We buy teaching equipment for the secondary schools and colleges of our region, by open tender.
They need a bare rolling chassis with four mecanum wheels, on which pupils fit their own battery and electronics.

1. Quantity is 3,000 a year. This is a cheap product, and price counts for more than finish.
2. With 1 kg aboard it must run forwards, sideways and diagonally on level classroom floors at 0.4 m/s or more, and turn on the spot.
3. It runs on 6 V from our own packs, through our four-channel driver cards rated at 1.5 A a channel. Each motor circuit must end in a keyed two-pole plug at 2 mm pitch.
4. It must carry three things at once: a battery holder of 100 x 45 mm and a controller card of 100 x 50 mm, each on a flat surface, and a driver card of 45 x 45 mm, 15 mm tall, covered from above.
5. Mounting surfaces need M3 fixing points no more than 20 mm apart, and must let wire bundles 6 mm thick through near any card.
6. It is stored in lockers 240 mm square and 95 mm high. Without battery and cards it may weigh 1 kg.
7. Everything except the wheels must clear the floor by 25 mm, because cables lie about.
8. Lessons last 45 minutes, with constant reversing, in dusty rooms that are dry in winter and humid in summer. Wheels must not work loose, nor their rollers seize.
9. A school technician must be able to change a wheel or a motor with hand tools.
10. The maker is a small sheet-metal and plastics firm that assembles by hand at a bench. Moulds with moving side cores are a strain on its toolroom, so keep them few and small.

The designer's answer:

**What the wheels must carry**

I expect a bare mass near 0.8 kg, so with 1 kg aboard the floor carries about 18 N, or 4.5 N a wheel. A rigid frame on an uneven floor can stand on two diagonal wheels, so I size each corner for 9 N. A sprung or pivoting frame would share the load better, but it adds joints to a cheap product meant for level floors. I keep the frame rigid.

**Four drives inside a 240 mm square**

Mecanum wheels need a motor each. The common plastic TT gearmotor is the cheap choice: 6 V, 1:48, 200 rpm running free, 0.078 N m and 1.3 A stalled. Stalled, that is within the driver cards' 1.5 A. A metal gearmotor would have a stronger shaft, but four of them would dominate the price.

I count on a lasting torque of 0.03 N m, which is an estimate. On an 80 mm wheel that gives 0.03 / 0.04 = 0.75 N, or 3 N from four. On a straight speed-torque line the wheel still turns at 200 x (1 - 0.03 / 0.078) = 123 rpm, which is 0.52 m/s.

The gearmotors lie lengthwise with their cans toward the middle. Turned outward, the rotor tails would stand 54.4 mm beyond the axles, 14 mm past the wheels, and take every knock. Turned inward on a 125 mm wheelbase, the tails keep 16 mm between them. Across the chassis, the mounting face is 44 mm from the centreline, the gearbox takes 19 mm, and the wheel's inner face starts at 70.5 mm. With wheels 37 mm wide, the whole is 215 mm wide and 205 mm long.

**Somewhere flat for three cards**

One base plate of 112 x 140 mm would be simplest. Between the front and rear bracket screws, though, it has only 78 mm of clear length, and the battery and controller need 95 mm. The driver card would also lie open. So I add a deck of 112 x 56 mm on four posts over the front. The controller lies on the deck, whose screws are sunk. The driver card goes underneath, where there is 20 mm of height and 50 mm between screw heads. The battery lies behind the deck on a clear strip 53 mm deep.

Both plates carry 7.6 mm holes on a 14 mm grid for wires, with a 3.4 mm hole for M3 midway between neighbours. The metal between a large and a small hole is 7 - 3.8 - 1.7 = 1.5 mm. A 12 mm grid would leave 0.5 mm.

The plates are 5052 aluminium, laser-cut, so a hole pattern needs no press tool. They are countersunk in a jig, tumbled and powder coated. Through a full column of holes the base has 33 mm of metal left. With the payload at the centre, two wheels at 4.5 N on an 82 mm lever stress it to 11 MPa at most, so the 3.5 mm sheet is thicker than the load asks.

**Holding the axles square**

Each gearmotor bolts to an angle bracket of 1.5 mm steel under the base. A diagonal stand puts 9 N at 45 mm from the leg, about 400 N mm. At the upper motor hole, where 18 mm of width remains, that is about 60 MPa, far below the yield of S355.

Direction is the harder problem. Screw clearance alone would let a bracket swing about 4 degrees. I therefore half-shear two 7.3 mm pegs that enter large holes 14 mm apart. With 0.18 mm of play in the coated holes, the swing is 0.18 / 14, or 0.74 degrees. A third screw hole lets one bracket serve all four corners. At 12,000 a year, one progressive die pierces, half-shears and bends it.

**A wheel that moulds without slides**

Nine rollers stand at 45 degrees on a radius of 32.5 mm. A one-piece wheel with forks would need side cores round the whole rim. I split it into two ABS plates whose pin seats open along the axle, so each mould is two plain halves. In the inner plate the seat is a keyhole: its 2.25 mm throat is narrower than the 2.5 mm pin, so pressed-in pins stand by themselves while rollers are slid on. In the outer plate each seat widens into a funnel, and the plate drops over nine tips at once. Three screws from inboard run through both plates into a black insert. Left and right wheels are mirror images, which costs a second set of moulds.

Each roller is a nylon core with a TPU tread moulded over it. The tread is 15 mm across at the middle and 11.7 mm at the ends, on an arc that keeps the wheel round to about 0.05 mm as rollers hand over. The core's bore needs two side pins, a small mould that 108,000 pieces a year justify. The ground steel pin spans 36.2 mm. Even with 9 N at mid-span it sees 9 x 36.2 / 4 = 81 N mm, about 53 MPa. Each roller has 0.4 mm of play at either end, because nylon swells in humid rooms.

**Getting torque through a plastic shaft**

The output shaft has two flats 3.7 mm apart. A nylon coupling takes them in a socket 6.7 mm deep and carries a hexagon stem into the hub. Both sockets have six crush ribs with 0.04 mm of squeeze, so reversing finds no play as drawn. Moulding scatter could use up that squeeze, so the first mouldings must be gauged. A long screw through hub and coupling bites 7.4 mm into the shaft.

The shaft also carries the wheel. Its flatted section begins 25.5 mm from the wheel's middle, so 9 N gives 230 N mm and about 23 MPa. Acetal yields near 60 MPa, but each turn reverses the bending, so fatigue at the step governs, and that life isn't shown. It must be run under load before release; if it cracks, the gearmotor needs a metal shaft. This shaft is what limits the payload.

**Wires and order of work**

A keyed plug is tied along each gearbox neck, behind the wheel, with its mouth toward the middle. The school's harness comes down through the base.

The posts go on first, because the bracket feet cover part of their screw heads. The gearmotors are bolted to their brackets at the bench, then pegged and screwed under the base. The deck follows, since it hides the front bracket screws. The wheels come last, since they hide the motor screws. To change a wheel, the technician undoes one screw through the insert. With the wheel off and the harness unplugged, two screws and nuts free the motor, which comes away with its leads and plug.

**Checked against the request**

- Volume: the processes suit 3,000 a year. Price: not costed. Nine moulds and a die are the main outlay.
- Side cores: only in the two small roller moulds, as pins for the core's bore and as jaws that shut the tread's mould behind the core's flanges. Met.
- Speed: forwards and sideways 0.52 m/s at the lasting torque, if rolling drag stays under 3 N. Diagonally only two wheels drive, and the chassis moves at 1/√2 of their rim speed: 0.36 m/s at that torque. It reaches 0.4 m/s there only if the drag stays under about 1.8 N. To be tested; with more drag it needs a faster gearmotor.
- Turning on the spot: I place the wheels so that the top rollers form a cross, which gives a turning lever of (178 + 125) / 2 = 151.5 mm. With left and right wheels swapped they would form a diamond and leave (178 - 125) / 2 = 26.5 mm. The chassis would then turn fast but weakly: I estimate 0.022 N m a wheel with greased rollers and 0.054 with dry ones, against 0.03 lasting. On the longer lever a wheel needs only 0.054 x 26.5 / 151.5 = 0.009 N m even with dry rollers, and travel in a line loses nothing. The turn is to be tested with 1 kg aboard before release.
- Supply: the plug is as asked, and 1.3 A stalled is within 1.5 A. Reversed at full speed, though, a motor can draw nearly 2 x 1.3 = 2.6 A. Missed, unless the cards limit their current or stop the wheels first. That is still to be asked of the buyer.
- Cards: all three fit at once. Met.
- Fixings and wires: M3 holes at most 14 mm apart, and about 7.5 mm for wires after coating. A centred controller covers the deck's wire holes; flush to one side it leaves 112 - 100 = 12 mm, and the outer column needs 10.8 mm. Met.
- Locker: 215 x 205 x 83.5 mm bare. Met; a card left on the deck has 11.5 mm of height.
- Mass: my working figure is 760 g, and the pieces summed as solid come nearer 810 g. Met on either.
- Floor clearance: 28 mm as drawn, under the bracket tips and cable ties, and about 27.3 mm once the axles are pushed toward the brackets' feet. A lean of 1.5 degrees on 45 mm takes about 1.2 mm more and leaves 26.1 mm. Met.
- Reversing, dust and humidity: to be tested. The pins need their grease. A loaded wheel may lean about 1.5 degrees, which I estimate leaves the roller flanges only 0.25 mm off the floor. If they touch, they must be made smaller.
- Service by hand tools: met.

One more trade-off: clearance in the motor screws lets an axle sit about half a millimetre high or low. Every gearmotor, a replacement too, is therefore screwed down with its axle pushed toward the bracket's foot as far as it goes, which is also the way the load pushes it. The frame then rides about half a millimetre lower than drawn. Whether all four wheels then touch a flat table is still to be checked.

design.py (build123d, millimetres) builds the pieces and their assembly, and ends with product, the parts list, where each made piece names the folder of its shop programs. Its other words: joins: how the copies of a body hold; flexible: thin and springy; rolls: how it runs on the floor; cables: drawn only; order: each copy with the way it comes from, and how far; show: about six seconds of the product at work; along: threaded on before the wire is fixed; carries: the load of its use; yearly: how many are made in a year; spec: the ratings, loads, sizes and flows of such a product; drives: what moves each axis; tools: tool points with their payload; tolerances: datums, sizes and fits that matter, by piece. Part 1 of 2:

FILE: design.py
"""Four-wheel mecanum robot chassis: a perforated base, a deck on posts, four TT gearmotors and four 80 mm wheels."""

from collections import namedtuple
from functools import cache
from math import acos, atan2, cos, degrees, hypot, pi, radians, sin, sqrt, tan

from build123d import *


# ---------------------------------------------------------------- sizes
# Stance. The deck end is the front, at -y.
track = 178
wheelbase = 125
wheel_r = 40
axle_z = wheel_r
base_z = 56.5

# Base plate and deck: large holes on a square grid, an M3 hole between each pair of neighbours
grid = 14
columns = 8
base_rows = 10
deck_rows = 4
plate_t = 3.5
plate_corner = 4
large_hole = 7.6
m3_hole = 3.4  # ISO 273 medium clearance for M3
countersink_d = 5.6  # sinks a small-head M3 flush and leaves a land beside the large holes
deck_y = -(base_rows - deck_rows) * grid / 2

# Posts
post_af = 4.7
post_h = 20
post_x = 2.5 * grid
post_y = (deck_y - grid, deck_y + grid)
m3, m3_pitch, m3_core = 3, 0.5, 2.5
post_thread, post_chamfer, post_mouth = 8, 0.4, 3.3
deck_z = base_z + plate_t + post_h

# Motor bracket
bracket_x = 44  # the face that the gearmotor lies on
bracket_t = 1.5
bracket_bend = 2
bracket_leg = 28.5
bracket_w, bracket_tip_w = 26, 12
bracket_taper = (5.5, 12.5)  # where the leg begins and ends to narrow, clear of the strap's lug
bracket_foot = 20
bracket_corner = 3
bracket_holes = [(bracket_x - post_x, 0), (bracket_x - 2 * grid, grid / 2), (bracket_x - 2 * grid, -grid / 2)]
bracket_pegs = [(bracket_x - post_x, way * grid / 2) for way in (1, -1)]  # half-sheared, under two of the base's large holes
bracket_peg_d, bracket_peg_h, bracket_peg_round = large_hole - 0.3, 0.8, 0.3  # 0.18 of play in the coated hole

# TT gearmotor, 1:48: x from the axle toward the motor, z along the axle, outboard
case_nose, case_back = 11.2, 25.8
case_h, case_w, case_corner, case_round = 22.4, 19, 5, 0.6
case_wall = 1.3
neck_d, neck_flats, neck_l = 22.2, 17, 11
tab_l, tab_h, tab_t, tab_hole = 4.6, 5.5, 2.8, 2.6
pip_x, pip_d, pip_h = 11.2, 4, 2
lug_x, lug_l, lug_w, lug_h = 29, 2, 4, 1.6
mount_x, mount_pitch, mount_hole, mount_boss = 20.5, 17.5, 3.2, 4.4  # the TT mounting face, two M3
case_screw_at, case_screw_d, case_screw_l, case_screw_z = 8, 1.7, 12, 7.8
shaft_d, shaft_flats, shaft_l, shaft_journal, shaft_chamfer = 5.4, 3.7, 37, 20, 0.3  # the TT double-flat shaft
shaft_hole, shaft_hole_l, shaft_collar = 1.9, 9, 7
can_d, can_flats, can_l, can_wall = 20, 15.2, 20, 0.6  # motor frame 130
can_boss_d, can_boss_l = 6, 1.6
cap_l, cap_round, cap_boss_d, cap_boss_l, cap_wall = 5, 2.2, 10, 2, 1.2
rotor_shaft_d, rotor_front, rotor_tail = 2, 5.2, 28.6
armature_d, armature_z, armature_l, poles = 13, 5, 9, 3
slot_circle, slot_d, slot_mouth = 4.3, 3.2, 1.2
coil_from, coil_t, coil_w = 1.5, 3.2, 5
magnet_t, magnet_l, magnet_w = 2.5, 12, 11
commutator_d, commutator_z, commutator_l = 4, 18, 5.6
brush_t, brush_w, brush_z, brush_tip, brush_crank = 0.3, 2, 22.4, 2, (3, 6)
tag_x, tag_y = 5.3, 10
strap_t, strap_w, strap_ring, strap_ring_t = 0.9, 8, 15, 1.5
strap_end_w, strap_end = 12, (1, 14, 15)  # where its wide end begins, and where it narrows
run_gap = 0.1  # play of the gearmotor's bearings
motor_x = bracket_x + case_w / 2
volts, motor_rpm = 6, 9600  # running free
rated_torque, stall_torque = 0.03, 0.078  # N m at the wheel; the rated torque is an estimate

# Its gear train, module 0.5: 8:24, 11:22, 10:20, 9:36. A gear is (teeth, from z, to z)
Gear = namedtuple("Gear", "teeth z0 z1")
module, backlash, pressure_angle, addendum, dedendum = 0.5, 0.14, 20, 0.8, 1.2
motor_pinion = Gear(8, -5.2, -1.8)
crown, crown_pinion = Gear(24, -2.7, -1.6), Gear(11, -2.7, 1.2)
second, second_pinion = Gear(22, -1.1, 0.9), Gear(10, 0.9, 3.8)
third, third_pinion = Gear(20, 1.4, 3.6), Gear(9, 3.6, 8.1)
output = Gear(36, 4.2, 7.4)
crown_x, crown_ring, crown_tooth, gear_floor = 17.3, (5.4, 6.4), (0.8, 0.2), -3.9
third_angle = 21
gear_pin_d, gear_pin_l, gear_sleeve, gear_boss = 1.5, 17.6, 2.6, 3.6
ratio = crown.teeth / motor_pinion.teeth * second.teeth / crown_pinion.teeth * third.teeth / second_pinion.teeth * output.teeth / third_pinion.teeth

# Lead plug (JST PH, two poles at 2 mm) and its tie, added for the buyer's harness
plug_w, plug_l, plug_t, plug_wall, plug_depth, plug_pitch, plug_pin = 5.8, 9, 4.5, 0.6, 3.4, 2, 0.5
plug_x, waist_x, waist_l, waist_depth = 30.4, 3.2, 2.8, 0.4  # its back on the gearbox, and the groove that the tie lies in
plug_z = -neck_flats / 2 - strap_t - plug_t / 2
tie_w, tie_t, tie_head = 2.5, 0.8, 4
lead_d, lead_bend = 1, 3.5

# Rollers: z along the pin
rollers = 9
roller_angle = 45
roller_circle = 32.5
roller_d = 2 * (wheel_r - roller_circle)
tread_l, tread_end_d, tread_round = 31, 11.7, 0.5
seam_w, seam_h = 0.2, 0.06  # the hairline round the tread's middle is sunk, so that it doesn't tick on the floor
core_l = 35.4
core_d, core_key_w = 7.5, 2.4
collar_d, collar_t = 8.4, 0.4
core_neck_d = 6.4
flange_d, flange_t = 9.4, 0.8
thrust_d, flange_fall = 5, 0.2  # the flange bears only near the pin
pin_d, pin_l, pin_chamfer = 2.5, 43, 0.25  # a ground shaft, bought cut to length within 0.1
core_bore = 2.7
roller_play = 0.4  # at each end: the mouldings' scatter, and 0.25 in all that the nylon swells
pin_seat, pin_press, pin_slot, pin_lead_in = 4, 0.025, 2.25, 0.3  # its keyhole in the inner plate: depth, interference, throat and mouth
pin_band = [-0.045, pin_press]  # the keyhole's limits: it is never wider than the pin
pin_play = 0.3  # at its tip, in the outer plate
thrust_z = core_l / 2 + roller_play  # the lobes' faces that the roller runs between
pin_foot = -thrust_z - pin_seat
pin_tip = pin_foot + pin_l

# Wheel plates, drawn right-handed: z along the axle, outboard, from the wheel's middle
face_z, tooth_z = 18.5, 9.5
rim_r, rim_draft, rim_round, rim_inner_round = 35.4, 3, 1.2, 0.8
lobe_circle, lobe_r, lobe_angle, lobe_blend, lobe_crown = 34.5, 4.5, 24, 3, 5  # the tips stay a millimetre inside the treads
valley = [(24.8, 40, face_z), (37.4, 22, face_z), (35, 35.5, 13.5), (35, 46.5, face_z)]  # radius, angle, z: apex, ridge, floor, ridge
pocket_from, pocket_side, pocket_mouth, pocket_round, tooth_round = 25.8, 6.2, -1.8, 2, 3
recess_r, recess_chamfer, recess_round, drum_wall = 22, 2.3, 2, 2.4
hollow = [(24.5, 15.6), (30.6, 13.2), (31.4, tooth_z)]  # radius, z: cored out behind the ring
floor_t, drum_draft = drum_wall, 1
socket_play, socket_round = 0.1, 0.8
funnel_z, funnel_angle = 12.6, 16  # it catches a pin's tip that stands 0.8 off its place
hub_d, hub_z0, hub_z1, hub_end_t, hub_hole = 11.6, -13.5, 5.6, 2, 3
screws_per_wheel, screw_circle, screw_hole, screw_pilot = 3, 14, 3.2, 2.3
peg_d, peg_angle, peg_slot = 3, 40, 4
gate_angle, gate_relief_d, gate_relief_h = 180, 5, 0.7
fit_play, lead_in, least_draft, root_round = 0.15, 0.4, 0.5, 0.8

# Crush ribs in the hub's and the coupling's sockets: they stand in pairs on the flats, so the wheel has no play on its shaft
rib_r, rib_crush, rib_ramp, rib_pitch = 0.5, 0.04, 1.5, 2.4

# Centre insert
insert_r, insert_rim_r, insert_slope = 21.5, 18.6, 1
insert_z0, insert_floor_z, spoke_z, insert_z1 = 11.2, 12.6, 15, 16.3
insert_hole = 6
cup_r, cup_h, cup_slope, cup_angle = 4.2, 1, 35, 66  # five facets round the hole, one between each two spokes
insert_boss, insert_pilot_l = 6.2, 8.8
insert_groove = [(18.4, insert_z0), (20.1, insert_z0), (19.9, 14.2), (18.7, 14.2)]  # cores out the rim
spokes, spoke_angle, window_draft = 5, 16, 8
window = [(0.4, 5.4), (15.4, 7.6), (13.2, 11.2), (5.2, 13.6)]
scoop = [(5, 4.2, spoke_z), (16.2, 6.2, spoke_z), (17.3, 0.6, spoke_z), (13.6, 3.6, insert_floor_z)]
facet = [(6.4, 14.4, spoke_z), (7.2, 15.9, spoke_z), (12.6, 12, spoke_z), (7.6, 14.6, 14)]
dimples, dimple_circle, dimple_d, dimple_h = 20, 20, 1.2, 0.3

# Coupling: z from its mouth
coupling_d, coupling_head, coupling_l, coupling_af = 9, 10, 27.3, 6.7
coupling_hole = 2.8
coupling_z = hub_z1 - hub_end_t - coupling_l
coupling_socket = motor_x + shaft_l / 2 - track / 2 - coupling_z

# Fasteners
frame_screw_l = 10
motor_screw_l = 25  # the shortest stock length that fills the nut; its tip stands 1.4 past it
pan_head_d, pan_head_h = 5.6, 2.4
nut_af, nut_h = 5.5, 2.4
washer_d, washer_t, washer_slit = 5.5, 0.7, 0.4  # captive spring washer, JIS B 1188
flat_head_d, flat_head_rim = 5, 0.2
flat_head_sunk = (countersink_d - flat_head_d) / 2 - flat_head_rim
plate_screw_d, plate_screw_l = 2.9, 13
centre_screw_d, centre_screw_l = 2.5, 30

# The four corners: name, side along x, end along y, and how far the wheel stands turned
Corner = namedtuple("Corner", "name side end turn")
front_turn, rear_turn = 96, -16
corners = [Corner("front left", 1, -1, front_turn), Corner("front right", -1, -1, front_turn), Corner("rear right", -1, 1, rear_turn), Corner("rear left", 1, 1, rear_turn)]

UP = (Align.CENTER, Align.CENTER, Align.MIN)
DOWN = (Align.CENTER, Align.CENTER, Align.MAX)


# ---------------------------------------------------------------- shared features
def polar(radius, angle, z=0):
    return Vector(radius * cos(radians(angle)), radius * sin(radians(angle)), z)


def lean(length, angle):
    return length * tan(radians(angle))


def flatted(diameter, flats):
    """A circle with two flats across y."""
    with BuildSketch() as section:
        Circle(diameter / 2)
        Rectangle(diameter + 1, flats, mode=Mode.INTERSECT)
    return section.sketch


def turned(*points):
    """A solid of revolution about z, from (radius, z) points."""
    with BuildPart() as solid:
        with BuildSketch(Plane.XZ):
            Polygon(*points, align=None)
        revolve(axis=Axis.Z)
    return solid.part


def wedge(apex, *others):
    """A three-sided cutter from an apex through three points, and on past them."""
    apex = Vector(apex)
    with BuildPart() as cutter:
        ConvexPolyhedron([apex, *(apex + (Vector(point) - apex) * 2 for point in others)], align=None)
    return cutter.part


def edges_at(builder, z):
    """The edges that lie level at that height."""
    return builder.edges().filter_by(Plane.XY).filter_by(lambda edge: abs(edge.center().Z - z) < 0.001)


def crush_rib(length):
    """A round rib along z. Its point lies in the socket's wall, so it rises as a ramp."""
    return turned((0, 0), (rib_r, rib_ramp), (rib_r, length), (0, length))


def left_hand(piece):
    with BuildPart() as mirrored:
        add(mirror(piece, about=Plane.XZ, mode=Mode.PRIVATE))
    return mirrored.part


# ---------------------------------------------------------------- frame
def plate_holes(rows):
    """Centre and diameter of each hole in a plate of so many rows."""
    fields = [(columns, rows, large_hole), (columns - 1, rows, m3_hole), (columns, rows - 1, m3_hole)]
    return [(grid * (i - (nx - 1) / 2), grid * (j - (ny - 1) / 2), d) for nx, ny, d in fields for j in range(ny) for i in range(nx)]


def perforated(rows):
    with BuildSketch() as blank:
        RectangleRounded(columns * grid, rows * grid, plate_corner)
        for size in (large_hole, m3_hole):
            with Locations([(x, y) for x, y, d in plate_holes(rows) if d == size]):
                Circle(size / 2, mode=Mode.SUBTRACT)
    return blank.sketch


post_places = [(side * post_x, y) for side in (1, -1) for y in post_y]


def make_base_plate():
    with BuildPart() as plate:
        extrude(perforated(base_rows), amount=plate_t)
        with Locations([Location((x, y, 0), (180, 0, 0)) for x, y in post_places]):
            CounterSinkHole(m3_hole / 2, countersink_d / 2, counter_sink_angle=90)
    return plate.part


def make_deck():
    with BuildPart() as deck:
        extrude(perforated(deck_rows), amount=plate_t)
        with Locations([(x, y - deck_y, plate_t) for x, y in post_places]):
            CounterSinkHole(m3_hole / 2, countersink_d / 2, counter_sink_angle=90)
    return deck.part


def make_post():
    with BuildPart() as post:
        with BuildSketch():
            RegularPolygon(post_af / 2, 6, major_radius=False)
        extrude(amount=post_h)
        end = [(post_af / 2 + post_chamfer, post_chamfer), (post_af / 2, 0), (post_mouth / 2, 0), (m3 / 2, (post_mouth - m3) / 2), (m3 / 2, post_thread), (m3_core / 2, post_thread)]
        add(turned(*end, *[(r, post_h - z) for r, z in reversed(end)]), mode=Mode.INTERSECT)
    return post.part


motor_holes_z = [axle_z - base_z + way * mount_pitch / 2 for way in (1, -1)]


def make_motor_bracket():
    """The foot runs along +x under z = 0, the leg hangs from x = 0. Three holes in the foot let one bracket serve all four corners;
    its two pegs place it on the base and set the axle square."""
    wide, narrow = bracket_taper
    with BuildPart() as bracket:
        with BuildSketch(Plane.XZ) as section:
            Polygon((0, 0), (0, -bracket_leg), (bracket_t, -bracket_leg), (bracket_t, -bracket_t), (bracket_foot, -bracket_t), (bracket_foot, 0), align=None)
            fillet(section.vertices().sort_by_distance((bracket_t, -bracket_t))[0], bracket_bend)
            fillet(section.vertices().sort_by_distance((0, 0))[0], bracket_bend + bracket_t)
        extrude(amount=bracket_w / 2, both=True)
        fillet(bracket.edges().filter_by(Axis.Z).group_by(Axis.X)[-1], bracket_corner)
        with Locations(bracket_holes):
            Cylinder(m3_hole / 2, bracket_t, align=DOWN, mode=Mode.SUBTRACT)
        with BuildSketch(Plane.YZ) as leg:
            edge = [(bracket_w / 2, 0), (bracket_w / 2, -wide), (bracket_tip_w / 2, -narrow), (bracket_tip_w / 2, -bracket_leg)]
            Polygon(*[(-y, z) for y, z in edge], *reversed(edge), align=None)
            fillet(leg.vertices().filter_by(lambda corner: corner.Y < 0), bracket_corner)
            with Locations([(0, z) for z in motor_holes_z]):
                Circle(mount_hole / 2, mode=Mode.SUBTRACT)
        extrude(amount=bracket_foot, mode=Mode.INTERSECT)
        with Locations(bracket_pegs):
            Cylinder(bracket_peg_d / 2, bracket_peg_h, align=UP)
            with Locations((0, 0, -bracket_t)):
                Cylinder(bracket_peg_d / 2, bracket_peg_h, align=UP, mode=Mode.SUBTRACT)
        fillet(edges_at(bracket, bracket_peg_h), bracket_peg_round)
    return bracket.part


# ---------------------------------------------------------------- wheel
def roller_seat(hand=1):
    return Pos(roller_circle, 0, 0) * Rot(X=-hand * roller_angle)


def roller_pocket(reach=lobe_circle + 2 * lobe_r):
    """The room for one roller's end: a thrust face square to the pin, and a wall along the barrel."""
    corner = (roller_seat() * Pos(0, -pocket_side, thrust_z)).position
    fall = corner.Z - tooth_z
    with BuildPart() as pocket:
        with BuildSketch(Plane.YZ.offset(pocket_from)) as section:
            Polygon((corner.Y, corner.Z), (2 * pocket_mouth - corner.Y, tooth_z - fall), (corner.Y + lean(2 * fall, 90 - roller_angle), tooth_z - fall), align=None)
            fillet(section.vertices().sort_by(Axis.Y)[-1], pocket_round)
        extrude(amount=reach - pocket_from, dir=(1, 0, 0))
    return pocket.part


def pin_keyhole():
    """The inner plate's seat, which wraps more than half of the pin. Pressed down to its floor, the pin stands by itself and takes its roller.
    The throat opens along the axle, so the mould needs no slide: its blade strips out through it."""
    bore, mouth = (pin_d - pin_press) / 2, -thrust_z
    wall, floor = (roller_seat() * Pos(0, -bore, pin_foot)).position.Y, (roller_seat() * Pos(Z=pin_foot)).position.Z
    with BuildPart() as keyhole:
        with BuildSketch(Plane.XY.offset(floor)):
            with Locations((roller_circle, wall)):
                RectangleRounded(pin_slot, 2 * pin_seat, socket_round, align=(Align.CENTER, Align.MIN))
        extrude(amount=2 * pin_seat, taper=-least_draft)
        with Locations(roller_seat()):
            with Locations((0, 0, pin_foot)):
                Box(pin_seat, 2 * pin_seat, pin_seat + lead_in, align=(Align.CENTER, Align.MAX, Align.MIN), mode=Mode.INTERSECT)
            add(turned((0, pin_foot), (bore, pin_foot), (bore, mouth - pin_lead_in), (bore + pin_lead_in + lead_in, mouth + lead_in), (0, mouth + lead_in)))
    return keyhole.part


def pin_socket():
    """The outer plate's seat for the pin's tip. It opens along the axle into a funnel, so the plate drops onto all nine pins at once."""
    width = pin_d + socket_play
    wall = (roller_seat() * Pos(0, pin_d / 2, pin_tip - pin_chamfer)).position.Y + socket_play
    with BuildPart() as socket:
        with BuildSketch(Plane(roller_seat()).offset(pin_tip + pin_play)):
            with Locations((0, width)):
                SlotCenterToCenter(2 * width, width, rotation=90)
        extrude(amount=-2 * width)
        with BuildSketch(Plane.XY.offset(funnel_z), mode=Mode.PRIVATE) as throat:
            with Locations((roller_circle, wall)):
                RectangleRounded(width, 2 * width, socket_round, align=(Align.CENTER, Align.MAX))
        way = Pos(Z=funnel_z) * throat.sketch_local
        extrude(way, amount=face_z - funnel_z, mode=Mode.INTERSECT)
        extrude(way, amount=tooth_z - funnel_z, taper=-funnel_angle)
    return socket.part


def rim_edges(builder, side):
    """Where the drafted rim meets the faces that look outward (1) or toward the rollers (-1)."""
    rim = [edge for face in builder.faces() if 0 < face.normal_at().Z < 0.1 for edge in face.edges()]
    return [edge for face in builder.faces() if side * face.normal_at().Z > 0.3 for edge in face.edges() if edge in rim]


@cache
def lobed_drum():
    """What both plates of a right-hand wheel share: nine lobes and valleys on a ring, the drum and its floor."""
    with BuildPart() as drum:
        with BuildSketch(Plane.XY.offset(tooth_z)) as outline:
            Circle(rim_r)
            with PolarLocations(lobe_circle, rollers, lobe_angle):
                Circle(lobe_r)
            fillet(outline.vertices(), lobe_blend)
        extrude(amount=face_z - tooth_z)
        draft(drum.faces().filter_by(GeomType.CYLINDER), Plane.XY.offset(tooth_z), rim_draft)
        with BuildSketch(Plane.XZ) as crowning:
            Rectangle(lobe_circle + lobe_crown, face_z, align=Align.MIN)
            fillet(crowning.vertices().sort_by_distance((0, 0))[-1], lobe_crown)
        revolve(axis=Axis.Z, mode=Mode.INTERSECT)
        with PolarLocations(0, rollers):
            add(wedge(*[polar(*point) for point in valley]), mode=Mode.SUBTRACT)
        ridges = edges_at(drum, face_z).filter_by(GeomType.LINE)
        fillet([*ridges, *rim_edges(drum, 1)], rim_round)

        # behind the ring: the hollow, the drum and the pockets
        drum_r, drum_top = hollow[0]
        add(turned((0, tooth_z), (0, drum_top), *hollow), mode=Mode.SUBTRACT)
        with PolarLocations(0, rollers):
            add(roller_pocket(), mode=Mode.SUBTRACT)
        fillet(drum.edges().filter_by(GeomType.LINE).group_by(Axis.Z)[0], tooth_round)
        fillet(rim_edges(drum, -1), rim_inner_round)
        add(turned((0, 0), (drum_r - lean(drum_top, drum_draft), 0), (drum_r, drum_top), (0, drum_top)))

        # the recess and the screw holes in its floor
        mouth = face_z - recess_chamfer
        with BuildSketch(Plane.XZ) as recess:
            Polygon((0, floor_t), (recess_r - lean(mouth - floor_t, drum_draft), floor_t), (recess_r, mouth), (recess_r + recess_chamfer, face_z), (0, face_z), align=None)
            fillet(recess.vertices().sort_by_distance((recess_r, floor_t))[0], root_round)
            fillet(recess.vertices().sort_by_distance((recess_r, mouth))[0], recess_round)
        revolve(axis=Axis.Z, mode=Mode.SUBTRACT)
        with PolarLocations(screw_circle, screws_per_wheel):
            Cylinder(screw_hole / 2, floor_t, align=UP, mode=Mode.SUBTRACT)
    return drum.part


@cache
def make_right_outer_plate():
    pilot = (hub_d + fit_play) / 2
    with BuildPart() as plate:
        add(lobed_drum())
        with PolarLocations(0, rollers):
            add(pin_socket(), mode=Mode.SUBTRACT)
        add(turned((0, 0), (pilot + lead_in, 0), (pilot, lead_in), (pilot, floor_t), (0, floor_t)), mode=Mode.SUBTRACT)
        with BuildSketch():
            with PolarLocations(screw_circle, 1, peg_angle):
                SlotOverall(peg_slot, peg_d + fit_play)
        extrude(amount=floor_t, mode=Mode.SUBTRACT)
    return plate.part


def make_left_outer_plate():
    return left_hand(make_right_outer_plate())


@cache
def make_right_inner_plate():
    hub_r, socket_z = hub_d / 2, hub_z1 - hub_end_t
    with BuildPart() as plate:
        add(lobed_drum(), rotation=(180, 0, 0))
        with PolarLocations(0, rollers):
            add(pin_keyhole(), mode=Mode.SUBTRACT)
        add(turned((0, hub_z0), (hub_r - lean(-hub_z0, drum_draft), hub_z0), (hub_r, -floor_t), (hub_r, floor_t / 2), (hub_r - lead_in, hub_z1), (0, hub_z1)))
        fillet(edges_at(plate, -floor_t).sort_by(lambda edge: abs(edge.radius - hub_r))[0], root_round)
        with BuildSketch(Plane.XY.offset(hub_z0)):
            RegularPolygon((coupling_af + fit_play) / 2, 6, major_radius=False)
        extrude(amount=socket_z - hub_z0, taper=least_draft, mode=Mode.SUBTRACT)
        chamfer(edges_at(plate, hub_z0).filter_by(GeomType.LINE), lead_in)
        stem = coupling_af / 2 - lean(hub_z0 - coupling_z - coupling_head, least_draft)
        with PolarLocations(0, 3, 30), Locations(Location((stem - rib_crush + rib_r, 0, hub_z0), (0, -least_draft, 0))), GridLocations(0, rib_pitch, 1, 2):
            add(crush_rib(hub_z1 - hub_end_t / 2 - hub_z0))
        with Locations((0, 0, socket_z)):
            Cylinder(hub_hole / 2, hub_end_t, align=UP, mode=Mode.SUBTRACT)
        with PolarLocations(screw_circle, 1, peg_angle):  # clocks the outer plate; with one of the other hand the screw holes miss
            add(turned((0, 0), (peg_d / 2, 0), (peg_d / 2, floor_t - lead_in), (peg_d / 2 - lead_in, floor_t), (0, floor_t)))
        with PolarLocations(screw_circle, 1, gate_angle):  # room for the outer plate's gate mark
            Cone(gate_relief_d / 2 - gate_relief_h, gate_relief_d / 2, gate_relief_h, align=DOWN, mode=Mode.SUBTRACT)
    return plate.part


def make_left_inner_plate():
    return left_hand(make_right_inner_plate())


@cache
def make_right_insert():
    """Five swept, split spokes over a closed back. Its bosses take the screws that hold the two plates together."""
    with BuildPart() as insert:
        add(turned((insert_hole / 2, insert_z0), (insert_r, insert_z0), (insert_r - lean(insert_z1 - insert_z0, drum_draft), insert_z1), (insert_rim_r, insert_z1),
                   (insert_rim_r - insert_slope, spoke_z), (insert_hole / 2 + lead_in, spoke_z)))
        add(turned(*insert_groove), mode=Mode.SUBTRACT)
        with BuildSketch(Plane.XY.offset(spoke_z)):
            with PolarLocations(0, spokes, spoke_angle):
                Polygon(*window, align=None)
        extrude(amount=insert_floor_z - spoke_z, taper=window_draft, mode=Mode.SUBTRACT)
        for *rim, deepest in (scoop, facet):
            with PolarLocations(0, spokes, spoke_angle):
                ConvexPolyhedron([*rim, deepest], align=None, mode=Mode.SUBTRACT)
        with BuildSketch(Plane.XY.offset(spoke_z)):
            RegularPolygon(cup_r, spokes, major_radius=False, rotation=cup_angle)
        extrude(amount=-cup_h, taper=cup_slope, mode=Mode.SUBTRACT)
        with Locations((0, 0, insert_z1)), PolarLocations(dimple_circle, dimples):
            Cone(dimple_d / 4, dimple_d / 2, dimple_h, align=DOWN, mode=Mode.SUBTRACT)
        boss_l = insert_z0 - floor_t
        with Locations((0, 0, floor_t)), PolarLocations(screw_circle, screws_per_wheel):
            Cone(insert_boss / 2 - lean(boss_l, drum_draft), insert_boss / 2, boss_l, align=UP)
        fillet(edges_at(insert, insert_z0).filter_by(lambda edge: abs(edge.radius - insert_boss / 2) < 0.001), root_round)
        bottom = screw_pilot / 2 - lean(insert_pilot_l, least_draft)
        with Locations((0, 0, floor_t)), PolarLocations(screw_circle, screws_per_wheel):
            add(turned((0, 0), (screw_pilot / 2 + lead_in, 0), (screw_pilot / 2, lead_in), (bottom, insert_pilot_l), (0, insert_pilot_l)), mode=Mode.SUBTRACT)
    return insert.part


def make_left_insert():
    return left_hand(make_right_insert())


def core_profile():
    """Radius and z along the core's skin: flange, neck, collar, and a key ring under the middle of the tread."""
    end, tread = core_l / 2, tread_l / 2
    half = [(flange_d / 2, core_key_w / 2), (core_d / 2, core_key_w / 2 + flange_d / 2 - core_d / 2), (core_d / 2, tread - collar_t), (collar_d / 2, tread - collar_t),
            (collar_d / 2, tread + collar_t), (core_neck_d / 2, tread + collar_t), (core_neck_d / 2, end - flange_t), (flange_d / 2, end - flange_t),
            (flange_d / 2, end - flange_fall), (thrust_d / 2, end)]
    return [(r, -z) for r, z in reversed(half)] + half


def make_roller_core():
    end, bore = core_l / 2, core_bore / 2
    with BuildPart() as core:
        add(turned(*core_profile(), (bore + lead_in, end), (bore, end - lead_in), (bore, lead_in - end), (bore + lead_in, -end)))
    return core.part


def make_roller_tread():
    """The barrel's arc keeps the wheel round while one roller hands over to the next."""
    end = tread_l / 2
    with BuildPart() as tread:
        with BuildSketch(Plane.XZ) as section:
            with BuildLine():
                for way in (1, -1):
                    barrel = TangentArc((roller_d / 2, way * seam_w / 2), (tread_end_d / 2, way * end), tangent=(0, way))
                    Line(barrel @ 0, (roller_d / 2 - seam_h, 0))
                Polyline((tread_end_d / 2, end), (0, end), (0, -end), (tread_end_d / 2, -end))
            make_face()
            fillet(section.vertices().group_by(Axis.X)[1], tread_round)
        revolve(axis=Axis.Z)
        add(turned((0, -core_l / 2), *core_profile(), (0, core_l / 2)), mode=Mode.SUBTRACT)
    return tread.part


def make_coupling():
    """A ribbed socket that is pushed onto the TT double-flat shaft, and a hexagon stem for the hub."""
    with BuildPart() as coupling:
        Cone(coupling_d / 2 - lean(coupling_head, least_draft), coupling_d / 2, coupling_head, align=UP)
        with BuildSketch(Plane.XY.offset(coupling_head)):
            RegularPolygon(coupling_af / 2, 6, major_radius=False)
        extrude(amount=coupling_l - coupling_head, taper=least_draft)
        chamfer(coupling.edges().group_by(Axis.Z)[-1], lead_in)
        extrude(flatted(shaft_d + socket_play, shaft_flats + socket_play), amount=coupling_socket, mode=Mode.SUBTRACT)
        chamfer(coupling.edges().group_by(Axis.Z)[0], lead_in)
        sunk = 2 * (rib_r - rib_crush)
        with GridLocations(rib_pitch, shaft_flats + sunk, 2, 2):
            add(crush_rib(coupling_socket))
        with GridLocations(shaft_d + sunk, 0, 2, 1):
            add(crush_rib(coupling_socket))
        with Locations((0, 0, coupling_socket)):
            bore_l = coupling_l - coupling_socket
            Cone(coupling_hole / 2, coupling_hole / 2 + lean(bore_l, least_draft), bore_l, align=UP, mode=Mode.SUBTRACT)
    return coupling.part


# ---------------------------------------------------------------- TT gearmotor, bought complete
def centres(a, b):
    return module * (a.teeth + b.teeth) / 2


def gear_axes():
    """Where the crown, second and third gears turn: the second lies at its centre distance from both others."""
    first, last = Vector(crown_x, 0), polar(centres(third_pinion, output), third_angle)
    a, b, span = centres(crown_pinion, second), centres(second_pinion, third), (last - first).length
    return first, first + polar(a, heading(first, last) + degrees(acos((a * a + span * span - b * b) / (2 * a * span)))), last


def heading(start, end):
    return degrees(atan2(end.Y - start.Y, end.X - start.X))


crown_at, second_at, third_at = gear_axes()
mount_places = [(mount_x, way * mount_pitch / 2) for way in (1, -1)]
case_screw_places = [(-case_screw_at, way * case_screw_at) for way in (1, -1)]
can_seat = Location(Plane.YZ.offset(case_back))


def spur(gear):
    """Stub involute teeth, the first on +x."""
    pitch = module * gear.teeth / 2
    base, root, tip = pitch * cos(radians(pressure_angle)), pitch - dedendum * module, pitch + addendum * module

    def involute(radius):
        angle = acos(min(base / radius, 1))
        return tan(angle) - angle

    def flank(radius, side):
        return polar(radius, side * degrees((pi * module - backlash) / 4 / pitch + involute(pitch) - involute(radius)))

    with BuildSketch() as tooth:
        with BuildLine():
            foot = max(base, root - run_gap)
            for side in (1, -1):
                ThreePointArc(flank(foot, side), flank((foot + tip) / 2, side), flank(tip, side))
            Line(flank(tip, 1), flank(tip, -1))
            Polyline(flank(foot, 1), (root / 2, 0), flank(foot, -1))
        make_face()
    with BuildPart() as wheel:
        with BuildSketch(Plane.XY.offset(gear.z0)):
            Circle(root)
            with PolarLocations(0, gear.teeth):
                add(tooth.sketch)
        extrude(amount=gear.z1 - gear.z0)
    return wheel.part


@cache
def gear_case():
    room = case_w / 2 - case_wall
    with BuildPart() as case:
        with BuildSketch() as outline:
            with Locations((-case_nose, 0)):
                Rectangle(case_nose + case_back, case_h, align=(Align.MIN, Align.CENTER))
            fillet(outline.vertices().group_by(Axis.X)[0], case_corner)
        extrude(amount=case_w / 2, both=True)
        fillet(case.edges().filter_by(Plane.XY).filter_by(lambda edge: edge.center().X < mount_x), case_round)
        with BuildSketch():
            offset(outline.sketch, -case_wall)
            with Locations(mount_places):
                Circle(mount_boss / 2, mode=Mode.SUBTRACT)
            with Locations(case_screw_places):
                Circle(case_screw_d, mode=Mode.SUBTRACT)
        extrude(amount=room, both=True, mode=Mode.SUBTRACT)

        # the neck that holds the motor, the strap's lugs, the nose tab and the pip
        extrude(can_seat * flatted(neck_d, neck_flats), amount=neck_l)
        extrude(can_seat * flatted(can_d, can_flats), amount=neck_l, mode=Mode.SUBTRACT)
        with Locations(can_seat):
            Cylinder(can_boss_d / 2, case_wall, align=DOWN, mode=Mode.SUBTRACT)
        with Locations([(lug_x, 0, way * (neck_flats + lug_h) / 2) for way in (1, -1)]):
            Box(lug_l, lug_w, lug_h)
        with Locations((-case_nose - tab_l / 2, 0)):
            Box(tab_l, tab_h, tab_t)
            Cylinder(tab_hole / 2, tab_t, mode=Mode.SUBTRACT)
        with Locations((pip_x, 0, case_w / 2)):
            Cylinder(pip_d / 2, pip_h, align=UP)

        # bearings of the gears and the shaft, and the screw holes
        with Locations((0, 0, -room)), Locations(crown_at, second_at, third_at):
            Cylinder(gear_boss / 2, room + gear_floor - run_gap, align=UP)
        with Locations((crown_x, 0, room)):
            Cylinder(gear_boss / 2, room - crown_pinion.z1 - run_gap, align=DOWN)
        with Locations(crown_at, second_at, third_at):
            Cylinder(gear_pin_d / 2, gear_pin_l, mode=Mode.SUBTRACT)
        Cylinder((shaft_d + run_gap) / 2, case_w, mode=Mode.SUBTRACT)
        with Locations(mount_places):
            Cylinder(mount_hole / 2, case_w, mode=Mode.SUBTRACT)
        with Locations((0, 0, case_screw_z)), Locations(case_screw_places):
            Cylinder(case_screw_d / 2, case_w, align=DOWN, mode=Mode.SUBTRACT)
            Cylinder(case_screw_d, case_w, align=UP, mode=Mode.SUBTRACT)
    return case.part


def make_gear_case(keep):
    with BuildPart() as half:
        add(gear_case())
        split(bisect_by=Plane.XY, keep=keep)
    return half.part


def make_output_shaft():
    room = case_w / 2 - case_wall - run_gap
    with BuildPart() as shaft:
        extrude(flatted(shaft_d, shaft_flats), amount=shaft_l / 2, both=True)
        chamfer(shaft.edges().filter_by(Plane.XY), shaft_chamfer)
        Cylinder(shaft_d / 2, shaft_journal)
        Cylinder(shaft_collar / 2, 2 * room)
        add(spur(output))
        with Locations([(0, 0, way * (shaft_l - shaft_hole_l) / 2) for way in (1, -1)]):
            Cylinder(shaft_hole / 2, shaft_hole_l, mode=Mode.SUBTRACT)
    return shaft.part


def make_compound_gear(wheel, pinion):
    with BuildPart() as gear:
        add([spur(wheel), spur(pinion)])
        with Locations((0, 0, gear_floor)):
            Cylinder(gear_sleeve / 2, wheel.z0 - gear_floor, align=UP)
        Hole((gear_pin_d + run_gap) / 2)
    return gear.part


def make_crown_gear():
    (inner, outer), (root_w, tip_w) = crown_ring, crown_tooth
    with BuildPart() as tooth:
        with BuildSketch(Plane.YZ.offset(inner)):
            Polygon((-root_w / 2, crown.z0), (root_w / 2, crown.z0), (tip_w / 2, crown.z1), (-tip_w / 2, crown.z1), align=None)
        extrude(amount=outer - inner)
    with BuildPart() as gear:
        with Locations((0, 0, gear_floor)):
            Cylinder(outer + run_gap / 2, crown.z0 - gear_floor, align=UP)
        with PolarLocations(0, crown.teeth):
            add(tooth.part)
        add(spur(crown_pinion))
        Hole((gear_pin_d + run_gap) / 2)
    return gear.part


def make_motor_pinion():
    with BuildPart() as pinion:
        add(spur(motor_pinion))
        Hole(rotor_shaft_d / 2)
    return pinion.part


def make_motor_can():
    with BuildPart() as can:
        extrude(flatted(can_d, can_flats), amount=can_l)
        extrude(Pos(Z=can_wall) * flatted(can_d - 2 * can_wall, can_flats - 2 * can_wall), amount=can_l, mode=Mode.SUBTRACT)
        Cylinder(can_boss_d / 2, can_boss_l, align=DOWN)  # one piece with the front bush
        Hole((rotor_shaft_d + run_gap) / 2)
    return can.part


def make_motor_magnet():
    outer = can_d / 2 - can_wall
    with BuildPart() as magnet:
        with BuildSketch(Plane.XY.offset(armature_z + (armature_l - magnet_l) / 2)):
            Circle(outer)
            Circle(outer - magnet_t, mode=Mode.SUBTRACT)
            Rectangle(can_d, magnet_w, align=(Align.MIN, Align.CENTER), mode=Mode.INTERSECT)
        extrude(amount=magnet_l)
    return magnet.part


def make_motor_rotor():
    """Shaft, three wound poles and the commutator."""
    with BuildPart() as coil:
        with BuildSketch(Plane.YZ):
            SlotOverall(armature_l + coil_w, coil_w, rotation=90)
        extrude(amount=coil_t)
    with BuildPart() as rotor:
        with BuildSketch(Plane.XY.offset(armature_z)):
            Circle(armature_d / 2)
            with PolarLocations(slot_circle, poles, 180 / poles):
                Circle(slot_d / 2, mode=Mode.SUBTRACT)
                Rectangle(armature_d, slot_mouth, align=(Align.MIN, Align.CENTER), mode=Mode.SUBTRACT)
        extrude(amount=armature_l)
        with Locations((0, 0, armature_z + armature_l / 2)), PolarLocations(coil_from, poles):
            add(coil.part)
        tail = commutator_z + commutator_l
        add(turned((0, -rotor_front), (rotor_shaft_d / 2, -rotor_front), (rotor_shaft_d / 2, can_wall + run_gap), (commutator_d / 2, can_wall + run_gap),
                   (commutator_d / 2, tail), (rotor_shaft_d / 2, tail), (rotor_shaft_d / 2, rotor_tail), (0, rotor_tail)))
    return rotor.part


@cache
def make_motor_brush():
    """A strip that lies on the commutator and leaves the cap as a solder tag."""
    touch = commutator_d / 2
    path = [(touch, brush_tip), (touch, -brush_crank[0]), (tag_x - brush_t / 2, -brush_crank[1]), (tag_x - brush_t / 2, -tag_y)]
    with BuildPart() as brush:
        with BuildSketch():
            Polygon(*path, *[(x + brush_t, y) for x, y in reversed(path)], align=None)
        extrude(amount=brush_w / 2, both=True)
    return brush.part


brush_seats = [Pos(Z=brush_z) * Rot(Y=turn) for turn in (0, 180)]


def make_motor_cap():
    with BuildPart() as cap:
        extrude(Pos(Z=can_l) * flatted(can_d, can_flats), amount=cap_l)
        fillet(cap.edges().group_by(Axis.Z)[-1].filter_by(GeomType.CIRCLE), cap_round)
        extrude(Pos(Z=can_l) * flatted(can_d - 2 * can_wall, can_flats - 2 * can_wall), amount=-cap_wall)
        extrude(Pos(Z=can_l - cap_wall) * flatted(can_d - 4 * cap_wall, can_flats - 3 * cap_wall), amount=cap_l, mode=Mode.SUBTRACT)
        with Locations((0, 0, can_l + cap_l)):
            Cylinder(cap_boss_d / 2, cap_boss_l, align=UP)  # one piece with the rear bush
            Hole((rotor_shaft_d + run_gap) / 2)
        with Locations(brush_seats):
            add(make_motor_brush(), mode=Mode.SUBTRACT)
    return cap.part


def make_motor_strap():
    """A ring behind the cap, and two legs that hook over the lugs of the case."""
    back, eye, (start, wide, narrow) = can_l + cap_l, lug_x - case_back, strap_end
    with BuildPart() as strap:
        with BuildSketch(Plane.XZ.offset(neck_flats / 2)):
            edge = [(strap_end_w / 2, start), (strap_end_w / 2, wide), (strap_w / 2, narrow), (strap_w / 2, back + strap_ring_t)]
            Polygon(*edge, *[(-x, z) for x, z in reversed(edge)], align=None)
            with Locations((0, eye)):
                Rectangle(lug_w, lug_l, mode=Mode.SUBTRACT)
        extrude(amount=strap_t)
        mirror(about=Plane.XZ)
        with BuildSketch(Plane.XY.offset(back)):
            Circle(strap_ring / 2)
            Rectangle(strap_w, neck_flats)
            Circle(cap_boss_d / 2, mode=Mode.SUBTRACT)
        extrude(amount=strap_ring_t)
        fillet(strap.edges().filter_by(Axis.X).group_by(Axis.Z)[-1], strap_ring_t)
    return strap.part


def make_lead_plug():
    """The leads enter at x = 0; its mouth is at +x, with a keyway in one wall. The tie's groove runs round three sides of its waist."""
    ahead = (Align.MIN, Align.CENTER, Align.CENTER)
    with BuildPart() as plug:
        Box(plug_l, plug_w, plug_t, align=ahead)
        with BuildSketch(Plane.YZ.offset(waist_x)):
            Rectangle(plug_w, plug_t)
            with Locations((0, waist_depth)):
                Rectangle(plug_w - 2 * waist_depth, plug_t, mode=Mode.SUBTRACT)
        extrude(amount=waist_l / 2, both=True, mode=Mode.SUBTRACT)
        with Locations((plug_l - plug_depth, 0, 0)):
            Box(plug_depth, plug_w - 2 * plug_wall, plug_t - 2 * plug_wall, align=ahead, mode=Mode.SUBTRACT)
            Box(plug_depth, plug_pitch, plug_t, align=(Align.MIN, Align.CENTER, Align.MAX), mode=Mode.SUBTRACT)
            with GridLocations(0, plug_pitch, 1, 2):
                Box(plug_depth - plug_wall, plug_pin, plug_pin, align=ahead)
    return plug.part


def make_cable_tie():
    """Drawn tight round the neck, the strap and the plug's waist."""
    neck, strap = (neck_d + run_gap) / 2, neck_flats / 2 + strap_t
    waist, plug = plug_w / 2 - waist_depth, strap + plug_t - waist_depth
    with BuildPart() as tie:
        with BuildSketch(mode=Mode.PRIVATE) as bundle:
            with BuildLine():
                leaves = degrees(acos(neck / hypot(waist, plug)) - atan2(plug, waist))
                arc = ThreePointArc(polar(neck, leaves), (neck, 0), (sqrt(neck * neck - strap * strap), strap))
                Polyline(arc @ 0, (waist, -plug), (0, -plug))
                Line(arc @ 1, (0, strap))
                mirror(about=Plane.YZ)
            make_face()
        with BuildSketch():
            offset(bundle.sketch, tie_t)
            add(bundle.sketch, mode=Mode.SUBTRACT)
        extrude(amount=tie_w / 2, both=True)
        with Locations((0, strap, 0)):
            Box(tie_head, tie_head - tie_t, tie_head, align=(Align.CENTER, Align.MIN, Align.CENTER))
    return tie.part


# ---------------------------------------------------------------- standard parts
def cross_recess(d, top):
    with BuildPart() as recess:
        for plane in (Plane.XZ, Plane.YZ):
            with BuildSketch(plane):
                Polygon((-d / 2, top), (-d / 6, top - d / 2), (d / 6, top - d / 2), (d / 2, top), align=None)
            extrude(amount=d / 9, both=True)
    return recess.part


def make_pan_screw(d, length, tapping=False):
    """ISO 7045, or a pointed tapping screw with the same head."""
    head_r, head_h = (0.95 * d, 0.83 * d) if tapping else (pan_head_d / 2, pan_head_h)
    tip_r, tip_l = (0.1 * d, 0.8 * d) if tapping else (0.38 * d, 0.12 * d)
    with BuildPart() as screw:
        add(turned((0, -length), (tip_r, -length), (d / 2, tip_l - length), (d / 2, 0), (head_r, 0), (head_r, head_h), (0, head_h)))
        fillet(screw.edges().filter_by(GeomType.CIRCLE).sort_by(Axis.Z)[-1], head_h / 2)
        add(cross_recess(d, head_h), mode=Mode.SUBTRACT)
    return screw.part


def make_sems_screw(length):
    """A pan screw M3 with its captive spring washer, pressed flat; z = 0 is the washer's underside."""
    with BuildPart() as screw:
        with BuildSketch():
            Circle(washer_d / 2)
            Rectangle(washer_d, washer_slit, align=(Align.MIN, Align.CENTER), mode=Mode.SUBTRACT)
        extrude(amount=washer_t)
        with Locations((0, 0, washer_t)):
            add(make_pan_screw(m3, length))
    return screw.part


def make_countersunk_screw():
    """M3 with the small head of JIS B 1111; z = 0 is the top of its head."""
    cone = flat_head_rim + (flat_head_d - m3) / 2
    with BuildPart() as screw:
        add(turned((0, -frame_screw_l), (m3_core / 2, -frame_screw_l), (m3 / 2, m3_pitch / 2 - frame_screw_l), (m3 / 2, -cone), (flat_head_d / 2, -flat_head_rim), (flat_head_d / 2, 0), (0, 0)))
        add(cross_recess(m3, 0), mode=Mode.SUBTRACT)
    return screw.part


def make_nut():
    """ISO 4032 M3."""
    with BuildPart() as nut:
        with BuildSketch():
            RegularPolygon(nut_af / 2, 6, major_radius=False)
        extrude(amount=nut_h)
        add(turned((m3 / 2, 0), (nut_af / 2, 0), (nut_af / 2 + lean(nut_h / 2, 60), nut_h / 2), (nut_af / 2, nut_h), (m3 / 2, nut_h)), mode=Mode.INTERSECT)
    return nut.part


def make_pin(d, length):
    """A ground pin with chamfered ends, from z = 0."""
    with BuildPart() as pin:
        Cylinder(d / 2, length, align=UP)
        chamfer(pin.edges().filter_by(GeomType.CIRCLE), pin_chamfer)
    return pin.part


# ---------------------------------------------------------------- places
def hand(corner):
    """1 for a right-hand wheel, -1 for a left-hand one: diagonal wheels are alike, and the top rollers form a cross.
    So it turns on the spot on a lever of (track + wheelbase) / 2; with left and right wheels swapped, of only (track - wheelbase) / 2."""
    return -corner.side * corner.end


def on_axle(corner, x):
    return Location(Plane((corner.side * x, corner.end * wheelbase / 2, axle_z), x_dir=(0, -corner.end, 0), z_dir=(corner.side, 0, 0)))


def at_gearbox(corner):
    return on_axle(corner, motor_x)


def at_motor(corner):
    return at_gearbox(corner) * can_seat


def at_wheel(corner):
    return on_axle(corner, track / 2) * Rot(Z=hand(corner) * corner.turn)


def at_rollers(corner):
    return [at_wheel(corner) * Rot(Z=k * 360 / rollers) * roller_seat(hand(corner)) for k in range(rollers)]


def at_bracket(corner):
    return Pos(corner.side * bracket_x, corner.end * (wheelbase / 2 - mount_x), base_z) * Rot(Z=90 + 90 * corner.side)


def at_bracket_screws(corner):
    """The middle hole of the foot, and the one nearer the end of the base."""
    return [at_bracket(corner) * Pos(*bracket_holes[k]) for k in (0, 1 if corner.side * corner.end < 0 else 2)]


def at_plug(corner):
    """It lies along the neck's inboard flat, with its mouth toward the middle of the chassis."""
    return at_gearbox(corner) * Pos(plug_x, 0, plug_z)


def at_gears(corner):
    """The output shaft, third, second and crown gears and the rotor, each turned into mesh with the one before."""
    angle, centre = hand(corner) * corner.turn, Vector()
    places = [at_gearbox(corner) * Rot(Z=angle)]
    for wheel, pinion, axis in ((output, third_pinion, third_at), (third, second_pinion, second_at), (second, crown_pinion, crown_at)):
        line = heading(centre, axis)
        angle, centre = line + 180 + (180 - (angle - line) * wheel.teeth) / pinion.teeth, axis
        places.append(at_gearbox(corner) * Pos(axis) * Rot(Z=angle))
    return [*places, at_motor(corner) * Rot(Z=(180 + angle * crown.teeth) / motor_pinion.teeth - 90)]

right_corners = [corner for corner in corners if hand(corner) > 0]
left_corners = [corner for corner in corners if hand(corner) < 0]
roller_places = [place for corner in corners for place in at_rollers(corner)]
FLIP = Rot(X=180)

if __name__ == "__main__":
    post, bracket, coupling = make_post(), make_motor_bracket(), make_coupling()
    left_outer, left_inner, left_insert = make_left_outer_plate(), make_left_inner_plate(), make_left_insert()
    core, tread, roller_pin = make_roller_core(), make_roller_tread(), make_pin(pin_d, pin_l)
    outer_case, inner_case, shaft = make_gear_case(Keep.TOP), make_gear_case(Keep.BOTTOM), make_output_shaft()
    third_gear, second_gear, crown_gear = make_compound_gear(third, third_pinion), make_compound_gear(second, second_pinion), make_crown_gear()
    gear_pin, pinion, rotor = make_pin(gear_pin_d, gear_pin_l), make_motor_pinion(), make_motor_rotor()
    can, magnet, cap, strap = make_motor_can(), make_motor_magnet(), make_motor_cap(), make_motor_strap()
    plug, tie, nut, flat_screw = make_lead_plug(), make_cable_tie(), make_nut(), make_countersunk_screw()
    frame_screw, motor_screw = make_sems_screw(frame_screw_l), make_sems_screw(motor_screw_l)
    plate_screw, centre_screw = make_pan_screw(plate_screw_d, plate_screw_l, True), make_pan_screw(centre_screw_d, centre_screw_l, True)
    case_screw = make_pan_screw(case_screw_d, case_screw_l, True)

    assembly = Compound(children=[
        Location((0, 0, base_z)) * make_base_plate(),  # Base plate-1
        Location((0, deck_y, deck_z)) * make_deck(),  # Deck-1
        *[Location((x, y, base_z + plate_t), (0, 0, 30)) * post for x, y in post_places],  # Post
        *[Location((x, y, base_z + flat_head_sunk)) * FLIP * flat_screw for x, y in post_places],  # Post screw
        *[Location((x, y, deck_z + plate_t - flat_head_sunk)) * flat_screw for x, y in post_places],  # Deck screw
        *[at_bracket(c) * bracket for c in corners],  # Motor bracket
        *[place * Pos(Z=plate_t) * frame_screw for c in corners for place in at_bracket_screws(c)],  # Bracket screw
        *[place * Pos(Z=-bracket_t) * FLIP * Rot(Z=30) * nut for c in corners for place in at_bracket_screws(c)],  # Bracket nut
        *[at_gearbox(c) * Pos(x, y, case_w / 2) * motor_screw for c in corners for x, y in mount_places],  # Motor screw
        *[at_gearbox(c) * Pos(x, y, -case_w / 2 - bracket_t) * FLIP * nut for c in corners for x, y in mount_places],  # Motor nut
        *[at_gearbox(c) * outer_case for c in corners],  # Outer gear case
        *[at_gearbox(c) * inner_case for c in corners],  # Inner gear case
        *[at_gearbox(c) * Pos(x, y, case_screw_z) * case_screw for c in corners for x, y in case_screw_places],  # Case screw
        *[at_gearbox(c) * Pos(axis) * Pos(Z=-gear_pin_l / 2) * gear_pin for c in corners for axis in (third_at, second_at, crown_at)],  # Gear pin
        *[at_gears(c)[0] * shaft for c in corners],  # Output shaft
        *[at_gears(c)[1] * third_gear for c in corners],  # Third gear
        *[at_gears(c)[2] * second_gear for c in corners],  # Second gear
        *[at_gears(c)[3] * crown_gear for c in corners],  # Crown gear
        *[at_gears(c)[4] * pinion for c in corners],  # Motor pinion
        *[at_gears(c)[4] * rotor for c in corners],  # Motor rotor
        *[at_motor(c) * can for c in corners],  # Motor can
        *[at_motor(c) * Rot(Z=turn) * magnet for c in corners for turn in (0, 180)],  # Motor magnet
        *[at_motor(c) * cap for c in corners],  # Motor cap
        *[at_motor(c) * seat * make_motor_brush() for c in corners for seat in brush_seats],  # Motor terminal
        *[at_motor(c) * strap for c in corners],  # Motor strap
        *[at_plug(c) * plug for c in corners],  # Lead plug
        *[at_motor(c) * Pos(Z=plug_x + waist_x - case_back) * tie for c in corners],  # Cable tie
        *[at_wheel(c) * Pos(Z=coupling_z) * coupling for c in corners],  # Coupling
        *[at_wheel(c) * make_right_inner_plate() for c in right_corners],  # Right-hand inner plate
        *[at_wheel(c) * make_right_outer_plate() for c in right_corners],  # Right-hand outer plate
        *[at_wheel(c) * make_right_insert() for c in right_corners],  # Right-hand insert
        *[at_wheel(c) * left_inner for c in left_corners],  # Left-hand inner plate
        *[at_wheel(c) * left_outer for c in left_corners],  # Left-hand outer plate
        *[at_wheel(c) * left_insert for c in left_corners],  # Left-hand insert
        *[place * Pos(Z=pin_foot) * roller_pin for place in roller_places],  # Roller pin
        *[place * core for place in roller_places],  # Roller core
        *[place * tread for place in roller_places],  # Roller tread
        *[at_wheel(c) * Pos(polar(screw_circle, k * 360 / screws_per_wheel, -floor_t)) * FLIP * plate_screw for c in corners for k in range(screws_per_wheel)],  # Plate screw
        *[at_wheel(c) * Pos(Z=hub_z1) * centre_screw for c in corners],  # Centre screw
    ])


# ---------------------------------------------------------------- product
GEARMOTOR = f"TT gearmotor, 130 motor {volts} V 1.3 A with 1:{ratio:.0f} gearbox"
YELLOW, CASE_YELLOW, WHITE, BLACK_STEEL = "#fdbe28 plastic", "#ffd91e plastic", "white plastic", "blackened steel"
ABOVE, BELOW = [0, 0, 1], [0, 0, -1]
gearmotor_parts = {  # copies in each gearmotor, material, finish, grams
    "Outer gear case": (1, "ABS", CASE_YELLOW, 3.2),
    "Inner gear case": (1, "ABS", CASE_YELLOW, 3.2),
    "Case screw": (2, "steel", "zinc steel", 0.2),
    "Gear pin": (3, "steel", "steel", 0.2),
    "Output shaft": (1, "acetal (POM)", WHITE, 2),
    "Third gear": (1, "acetal (POM)", WHITE, 0.3),
    "Second gear": (1, "acetal (POM)", WHITE, 0.3),
    "Crown gear": (1, "acetal (POM)", WHITE, 0.3),
    "Motor pinion": (1, "acetal (POM)", WHITE, 0.04),
    "Motor rotor": (1, "steel", "steel", 7.5),
    "Motor can": (1, "steel", "zinc steel", 6.5),
    "Motor magnet": (2, "ferrite", "dark grey paint", 1.8),
    "Motor cap": (1, "PA6", "#2c2c2e plastic", 1),
    "Motor terminal": (2, "phosphor bronze", "copper", 0.07),
    "Motor strap": (1, "PVC", "clear", 0.8),
}
gear_stages = [  # from the wheel back to the rotor: body, its pieces, turns for one turn of the stage before
    ("third gear", ["Third gear"], -output.teeth / third_pinion.teeth),
    ("second gear", ["Second gear"], -third.teeth / second_pinion.teeth),
    ("crown gear", ["Crown gear"], -second.teeth / crown_pinion.teeth),
    ("rotor", ["Motor pinion", "Motor rotor"], crown.teeth / motor_pinion.teeth),
]


def copies(piece, corner, each):
    """The copies of a piece that belong to one corner."""
    return [f"{piece}-{corners.index(corner) * each + k + 1}" for k in range(each)]


def one(piece, corner):
    return copies(piece, corner, 1)[0]


def handed(piece, corner):
    group, word = (right_corners, "Right") if hand(corner) > 0 else (left_corners, "Left")
    return f"{word}-hand {piece}-{group.index(corner) + 1}"


def point(place):
    return [round(v, 4) for v in place.position]


def pointing(place, direction=(0, 0, 1)):
    return [round(v, 6) for v in (place * Pos(direction)).position - place.position]


def put(names, way, travel):
    return {"put": names, "from": way, "travel": travel}


def roller_sets(corner):
    """Name, place, core, tread and pin of each roller of a wheel."""
    names = [f"{corner.name} roller {k + 1}" for k in range(rollers)]
    return list(zip(names, at_rollers(corner), *(copies(piece, corner, rollers) for piece in ("Roller core", "Roller tread", "Roller pin"))))


def mechanism():
    """Each wheel turns in its gear case and carries nine free rollers; its gear train and rotor follow it."""
    bodies, joints, couples = {"frame": ["Base plate-1"]}, [], []

    def hinge(name, members, on, place, axis):
        bodies[name] = members
        joints.append({"name": name, "type": "hinge", "on": on, "moves": name, "at": point(place), "axis": axis})

    for corner in corners:
        wheel = f"{corner.name} wheel"
        hub = [one(piece, corner) for piece in ("Output shaft", "Coupling", "Centre screw")] + [handed(piece, corner) for piece in ("inner plate", "outer plate", "insert")]
        hinge(wheel, hub + copies("Plate screw", corner, screws_per_wheel) + copies("Roller pin", corner, rollers), "frame", at_gearbox(corner), [1, 0, 0])
        for name, place, core, tread, _ in roller_sets(corner):
            hinge(name, [core, tread], wheel, place, pointing(place))
        before = wheel
        for (stage, pieces, turns), place in zip(gear_stages, at_gears(corner)[1:]):
            name = f"{corner.name} {stage}"
            hinge(name, [one(piece, corner) for piece in pieces], "frame", place, pointing(place, (0, 0, corner.side)))
            couples.append({"follows": name, "drive": before, "ratio": turns, "between": [bodies[name][0], bodies[before][0]], "unit": True})
            before = name
    return {"bodies": bodies, "joints": joints, "couples": couples}


def leads(corner):
    """Each runs from its solder tag past the plug and the tie, well to one side of both, and turns into the plug's back."""
    frame, pole = at_gearbox(corner), plug_pitch / 2
    wide = pole + 2 * lead_bend
    path = [((case_back + brush_z, tag_x, lead_d / 2 - tag_y), (-2, 1, -1)), ((plug_x + plug_l, wide, plug_z), (-1, 0, 0)), ((plug_x, wide, plug_z), (-1, 0, 0)),
            ((plug_x - lead_bend, pole + lead_bend, plug_z), (0, -1, 0)), ((plug_x, pole, plug_z), (1, 0, 0))]
    return [{"d": lead_d, "finish": finish,
             "through": [["frame", point(frame * Pos(x, way * y, z)), pointing(frame, Vector(u, way * v, w).normalized())] for (x, y, z), (u, v, w) in path]}
            for finish, way in (("red rubber", 1), ("black rubber", -1))]


def fit_drive(corner):
    """The gearmotor is bolted to its bracket on the bench, its axle pushed toward the bracket's foot, only until the spring washers lie flat. The bracket's pegs then find it its place under the base."""
    name, outboard, inboard = f"{corner.name} drive", [corner.side, 0, 0], [-corner.side, 0, 0]
    bench = [{"put": [copy for part, (each, *_) in gearmotor_parts.items() for copy in copies(part, corner, each)]},
             put([one("Lead plug", corner)], inboard, 10), {"put": [one("Cable tie", corner)], "in_place": "tied"},
             put([one("Motor bracket", corner)], inboard, 15), put(copies("Motor screw", corner, 2), outboard, 35), put(copies("Motor nut", corner, 2), inboard, 25)]
    return [{"group": name, "steps": bench}, put([f"@{name}"], BELOW, 30), put(copies("Bracket screw", corner, 2), ABOVE, 15), put(copies("Bracket nut", corner, 2), BELOW, 30)]


def fit_wheel(corner):
    """The nine pins are pressed into the inner plate, which lies in a nest, and get silicone grease. The rollers slide onto them, and the outer plate and
    the insert shut them in. The coupling is pressed into the hub on the bench, and the wheel pushed onto its shaft by hand."""
    name, outboard, inboard = f"{corner.name} wheel", [corner.side, 0, 0], [-corner.side, 0, 0]
    bench = [{"put": [handed("inner plate", corner)]}, *[put([pin], pointing(place), 50) for _, place, _, _, pin in roller_sets(corner)]]
    for roller, place, core, tread, _ in roller_sets(corner):
        along = pointing(place)
        moulded = put([tread], along, 40)  # it is moulded over the core, not slid on
        bench += [{"group": roller, "steps": [{"put": [core]}, moulded]}, put([f"@{roller}"], along, 50)]
    bench += [put([handed("outer plate", corner)], outboard, 30), put([handed("insert", corner)], outboard, 25),
              put(copies("Plate screw", corner, screws_per_wheel), inboard, 30), put([one("Coupling", corner)], inboard, 25)]
    return [{"group": name, "steps": bench}, put([f"@{name}"], outboard, 20), put([one("Centre screw", corner)], outboard, 50)]


def at_posts(piece):
    return [f"{piece}-{k + 1}" for k in range(len(post_places))]


def keyhole_limits(way):
    """For the inner plate of that hand: a point on the axis of each keyhole, and its limits."""
    seats = [turn * roller_seat(way) * Pos(Z=pin_foot + pin_seat / 2) for turn in PolarLocations(0, rollers)]
    return {"features": [{"at": point(seat), "d": pin_d - pin_press, "size": pin_band} for seat in seats]}


def sems(length, grams):
    return {"bought": f"JIS B 1188 pan head screw M3x{length} with captive spring washer", "material": "steel", "finish": BLACK_STEEL, "grams": grams,
            "threads": [{"male": True, "d": m3, "pitch": m3_pitch, "from": [0, 0, 0], "to": [0, 0, washer_t - length]}]}


COUNTERSUNK = {"bought": f"JIS B 1111 small-head countersunk screw M3x{frame_screw_l} with locking patch", "material": "steel", "finish": BLACK_STEEL, "grams": 0.6,
               "threads": [{"male": True, "d": m3, "pitch": m3_pitch, "from": [0, 0, -2], "to": [0, 0, -frame_screw_l]}]}
post_threads = [{"male": False, "d": m3, "pitch": m3_pitch, "from": [0, 0, z], "to": [0, 0, z + post_thread]} for z in (0, post_h - post_thread)]

product = {
    "name": "Four-wheel mecanum robot chassis",
    "yearly": 3000,
    "pieces": {
        "Base plate": {"folder": "base_plate", "material": "aluminium 5052-H32", "finish": "black paint"},  # powder coat
        "Deck": {"folder": "deck", "material": "aluminium 5052-H32", "finish": "black paint"},  # powder coat
        "Post": {"folder": "post", "material": "brass C360", "finish": "brass", "threads": post_threads},
        "Motor bracket": {"folder": "motor_bracket", "material": "structural steel S355", "finish": BLACK_STEEL},  # cold-forming strip S355MC
        "Right-hand inner plate": {"folder": "right_inner_plate", "material": "ABS", "finish": YELLOW},
        "Right-hand outer plate": {"folder": "right_outer_plate", "material": "ABS", "finish": YELLOW},
        "Right-hand insert": {"folder": "right_insert", "material": "ABS", "finish": "black plastic"},
        "Left-hand inner plate": {"folder": "left_inner_plate", "material": "ABS", "finish": YELLOW},
        "Left-hand outer plate": {"folder": "left_outer_plate", "material": "ABS", "finish": YELLOW},
        "Left-hand insert": {"folder": "left_insert", "material": "ABS", "finish": "black plastic"},
        "Roller core": {"folder": "roller_core", "material": "PA6", "finish": WHITE},
        "Roller tread": {"folder": "roller_tread", "material": "TPU", "finish": "black rubber"},
        "Coupling": {"folder": "coupling", "material": "PA6", "finish": "#9a7b66 plastic"},
        **{part: {"bought": GEARMOTOR, "material": material, "finish": finish, "grams": grams} for part, (_, material, finish, grams) in gearmotor_parts.items()},
        "Lead plug": {"bought": "keyed plug, two poles at 2 mm, 2 A", "material": "PA6", "finish": WHITE, "grams": 0.2},
        "Cable tie": {"bought": "cable tie 2.5 x 100", "material": "PA6", "finish": WHITE, "grams": 0.2, "flexible": True},
        "Roller pin": {"bought": f"ground steel shaft {pin_d} h6 x {pin_l}, length within 0.1, ends chamfered", "material": "steel", "finish": "steel", "grams": 1.65},
        "Post screw": COUNTERSUNK,
        "Bracket screw": sems(frame_screw_l, 1),
        "Motor screw": sems(motor_screw_l, 1.8),
        "Deck screw": COUNTERSUNK,
        "Bracket nut": {"bought": "ISO4032 M3", "finish": BLACK_STEEL},
        "Motor nut": {"bought": "ISO4032 M3", "finish": BLACK_STEEL},
        "Plate screw": {"bought": f"TAPPING {plate_screw_d}x{plate_screw_l}"},
        "Centre screw": {"bought": f"TAPPING {centre_screw_d}x{centre_screw_l}", "finish": BLACK_STEEL},
    },
    **mechanism(),
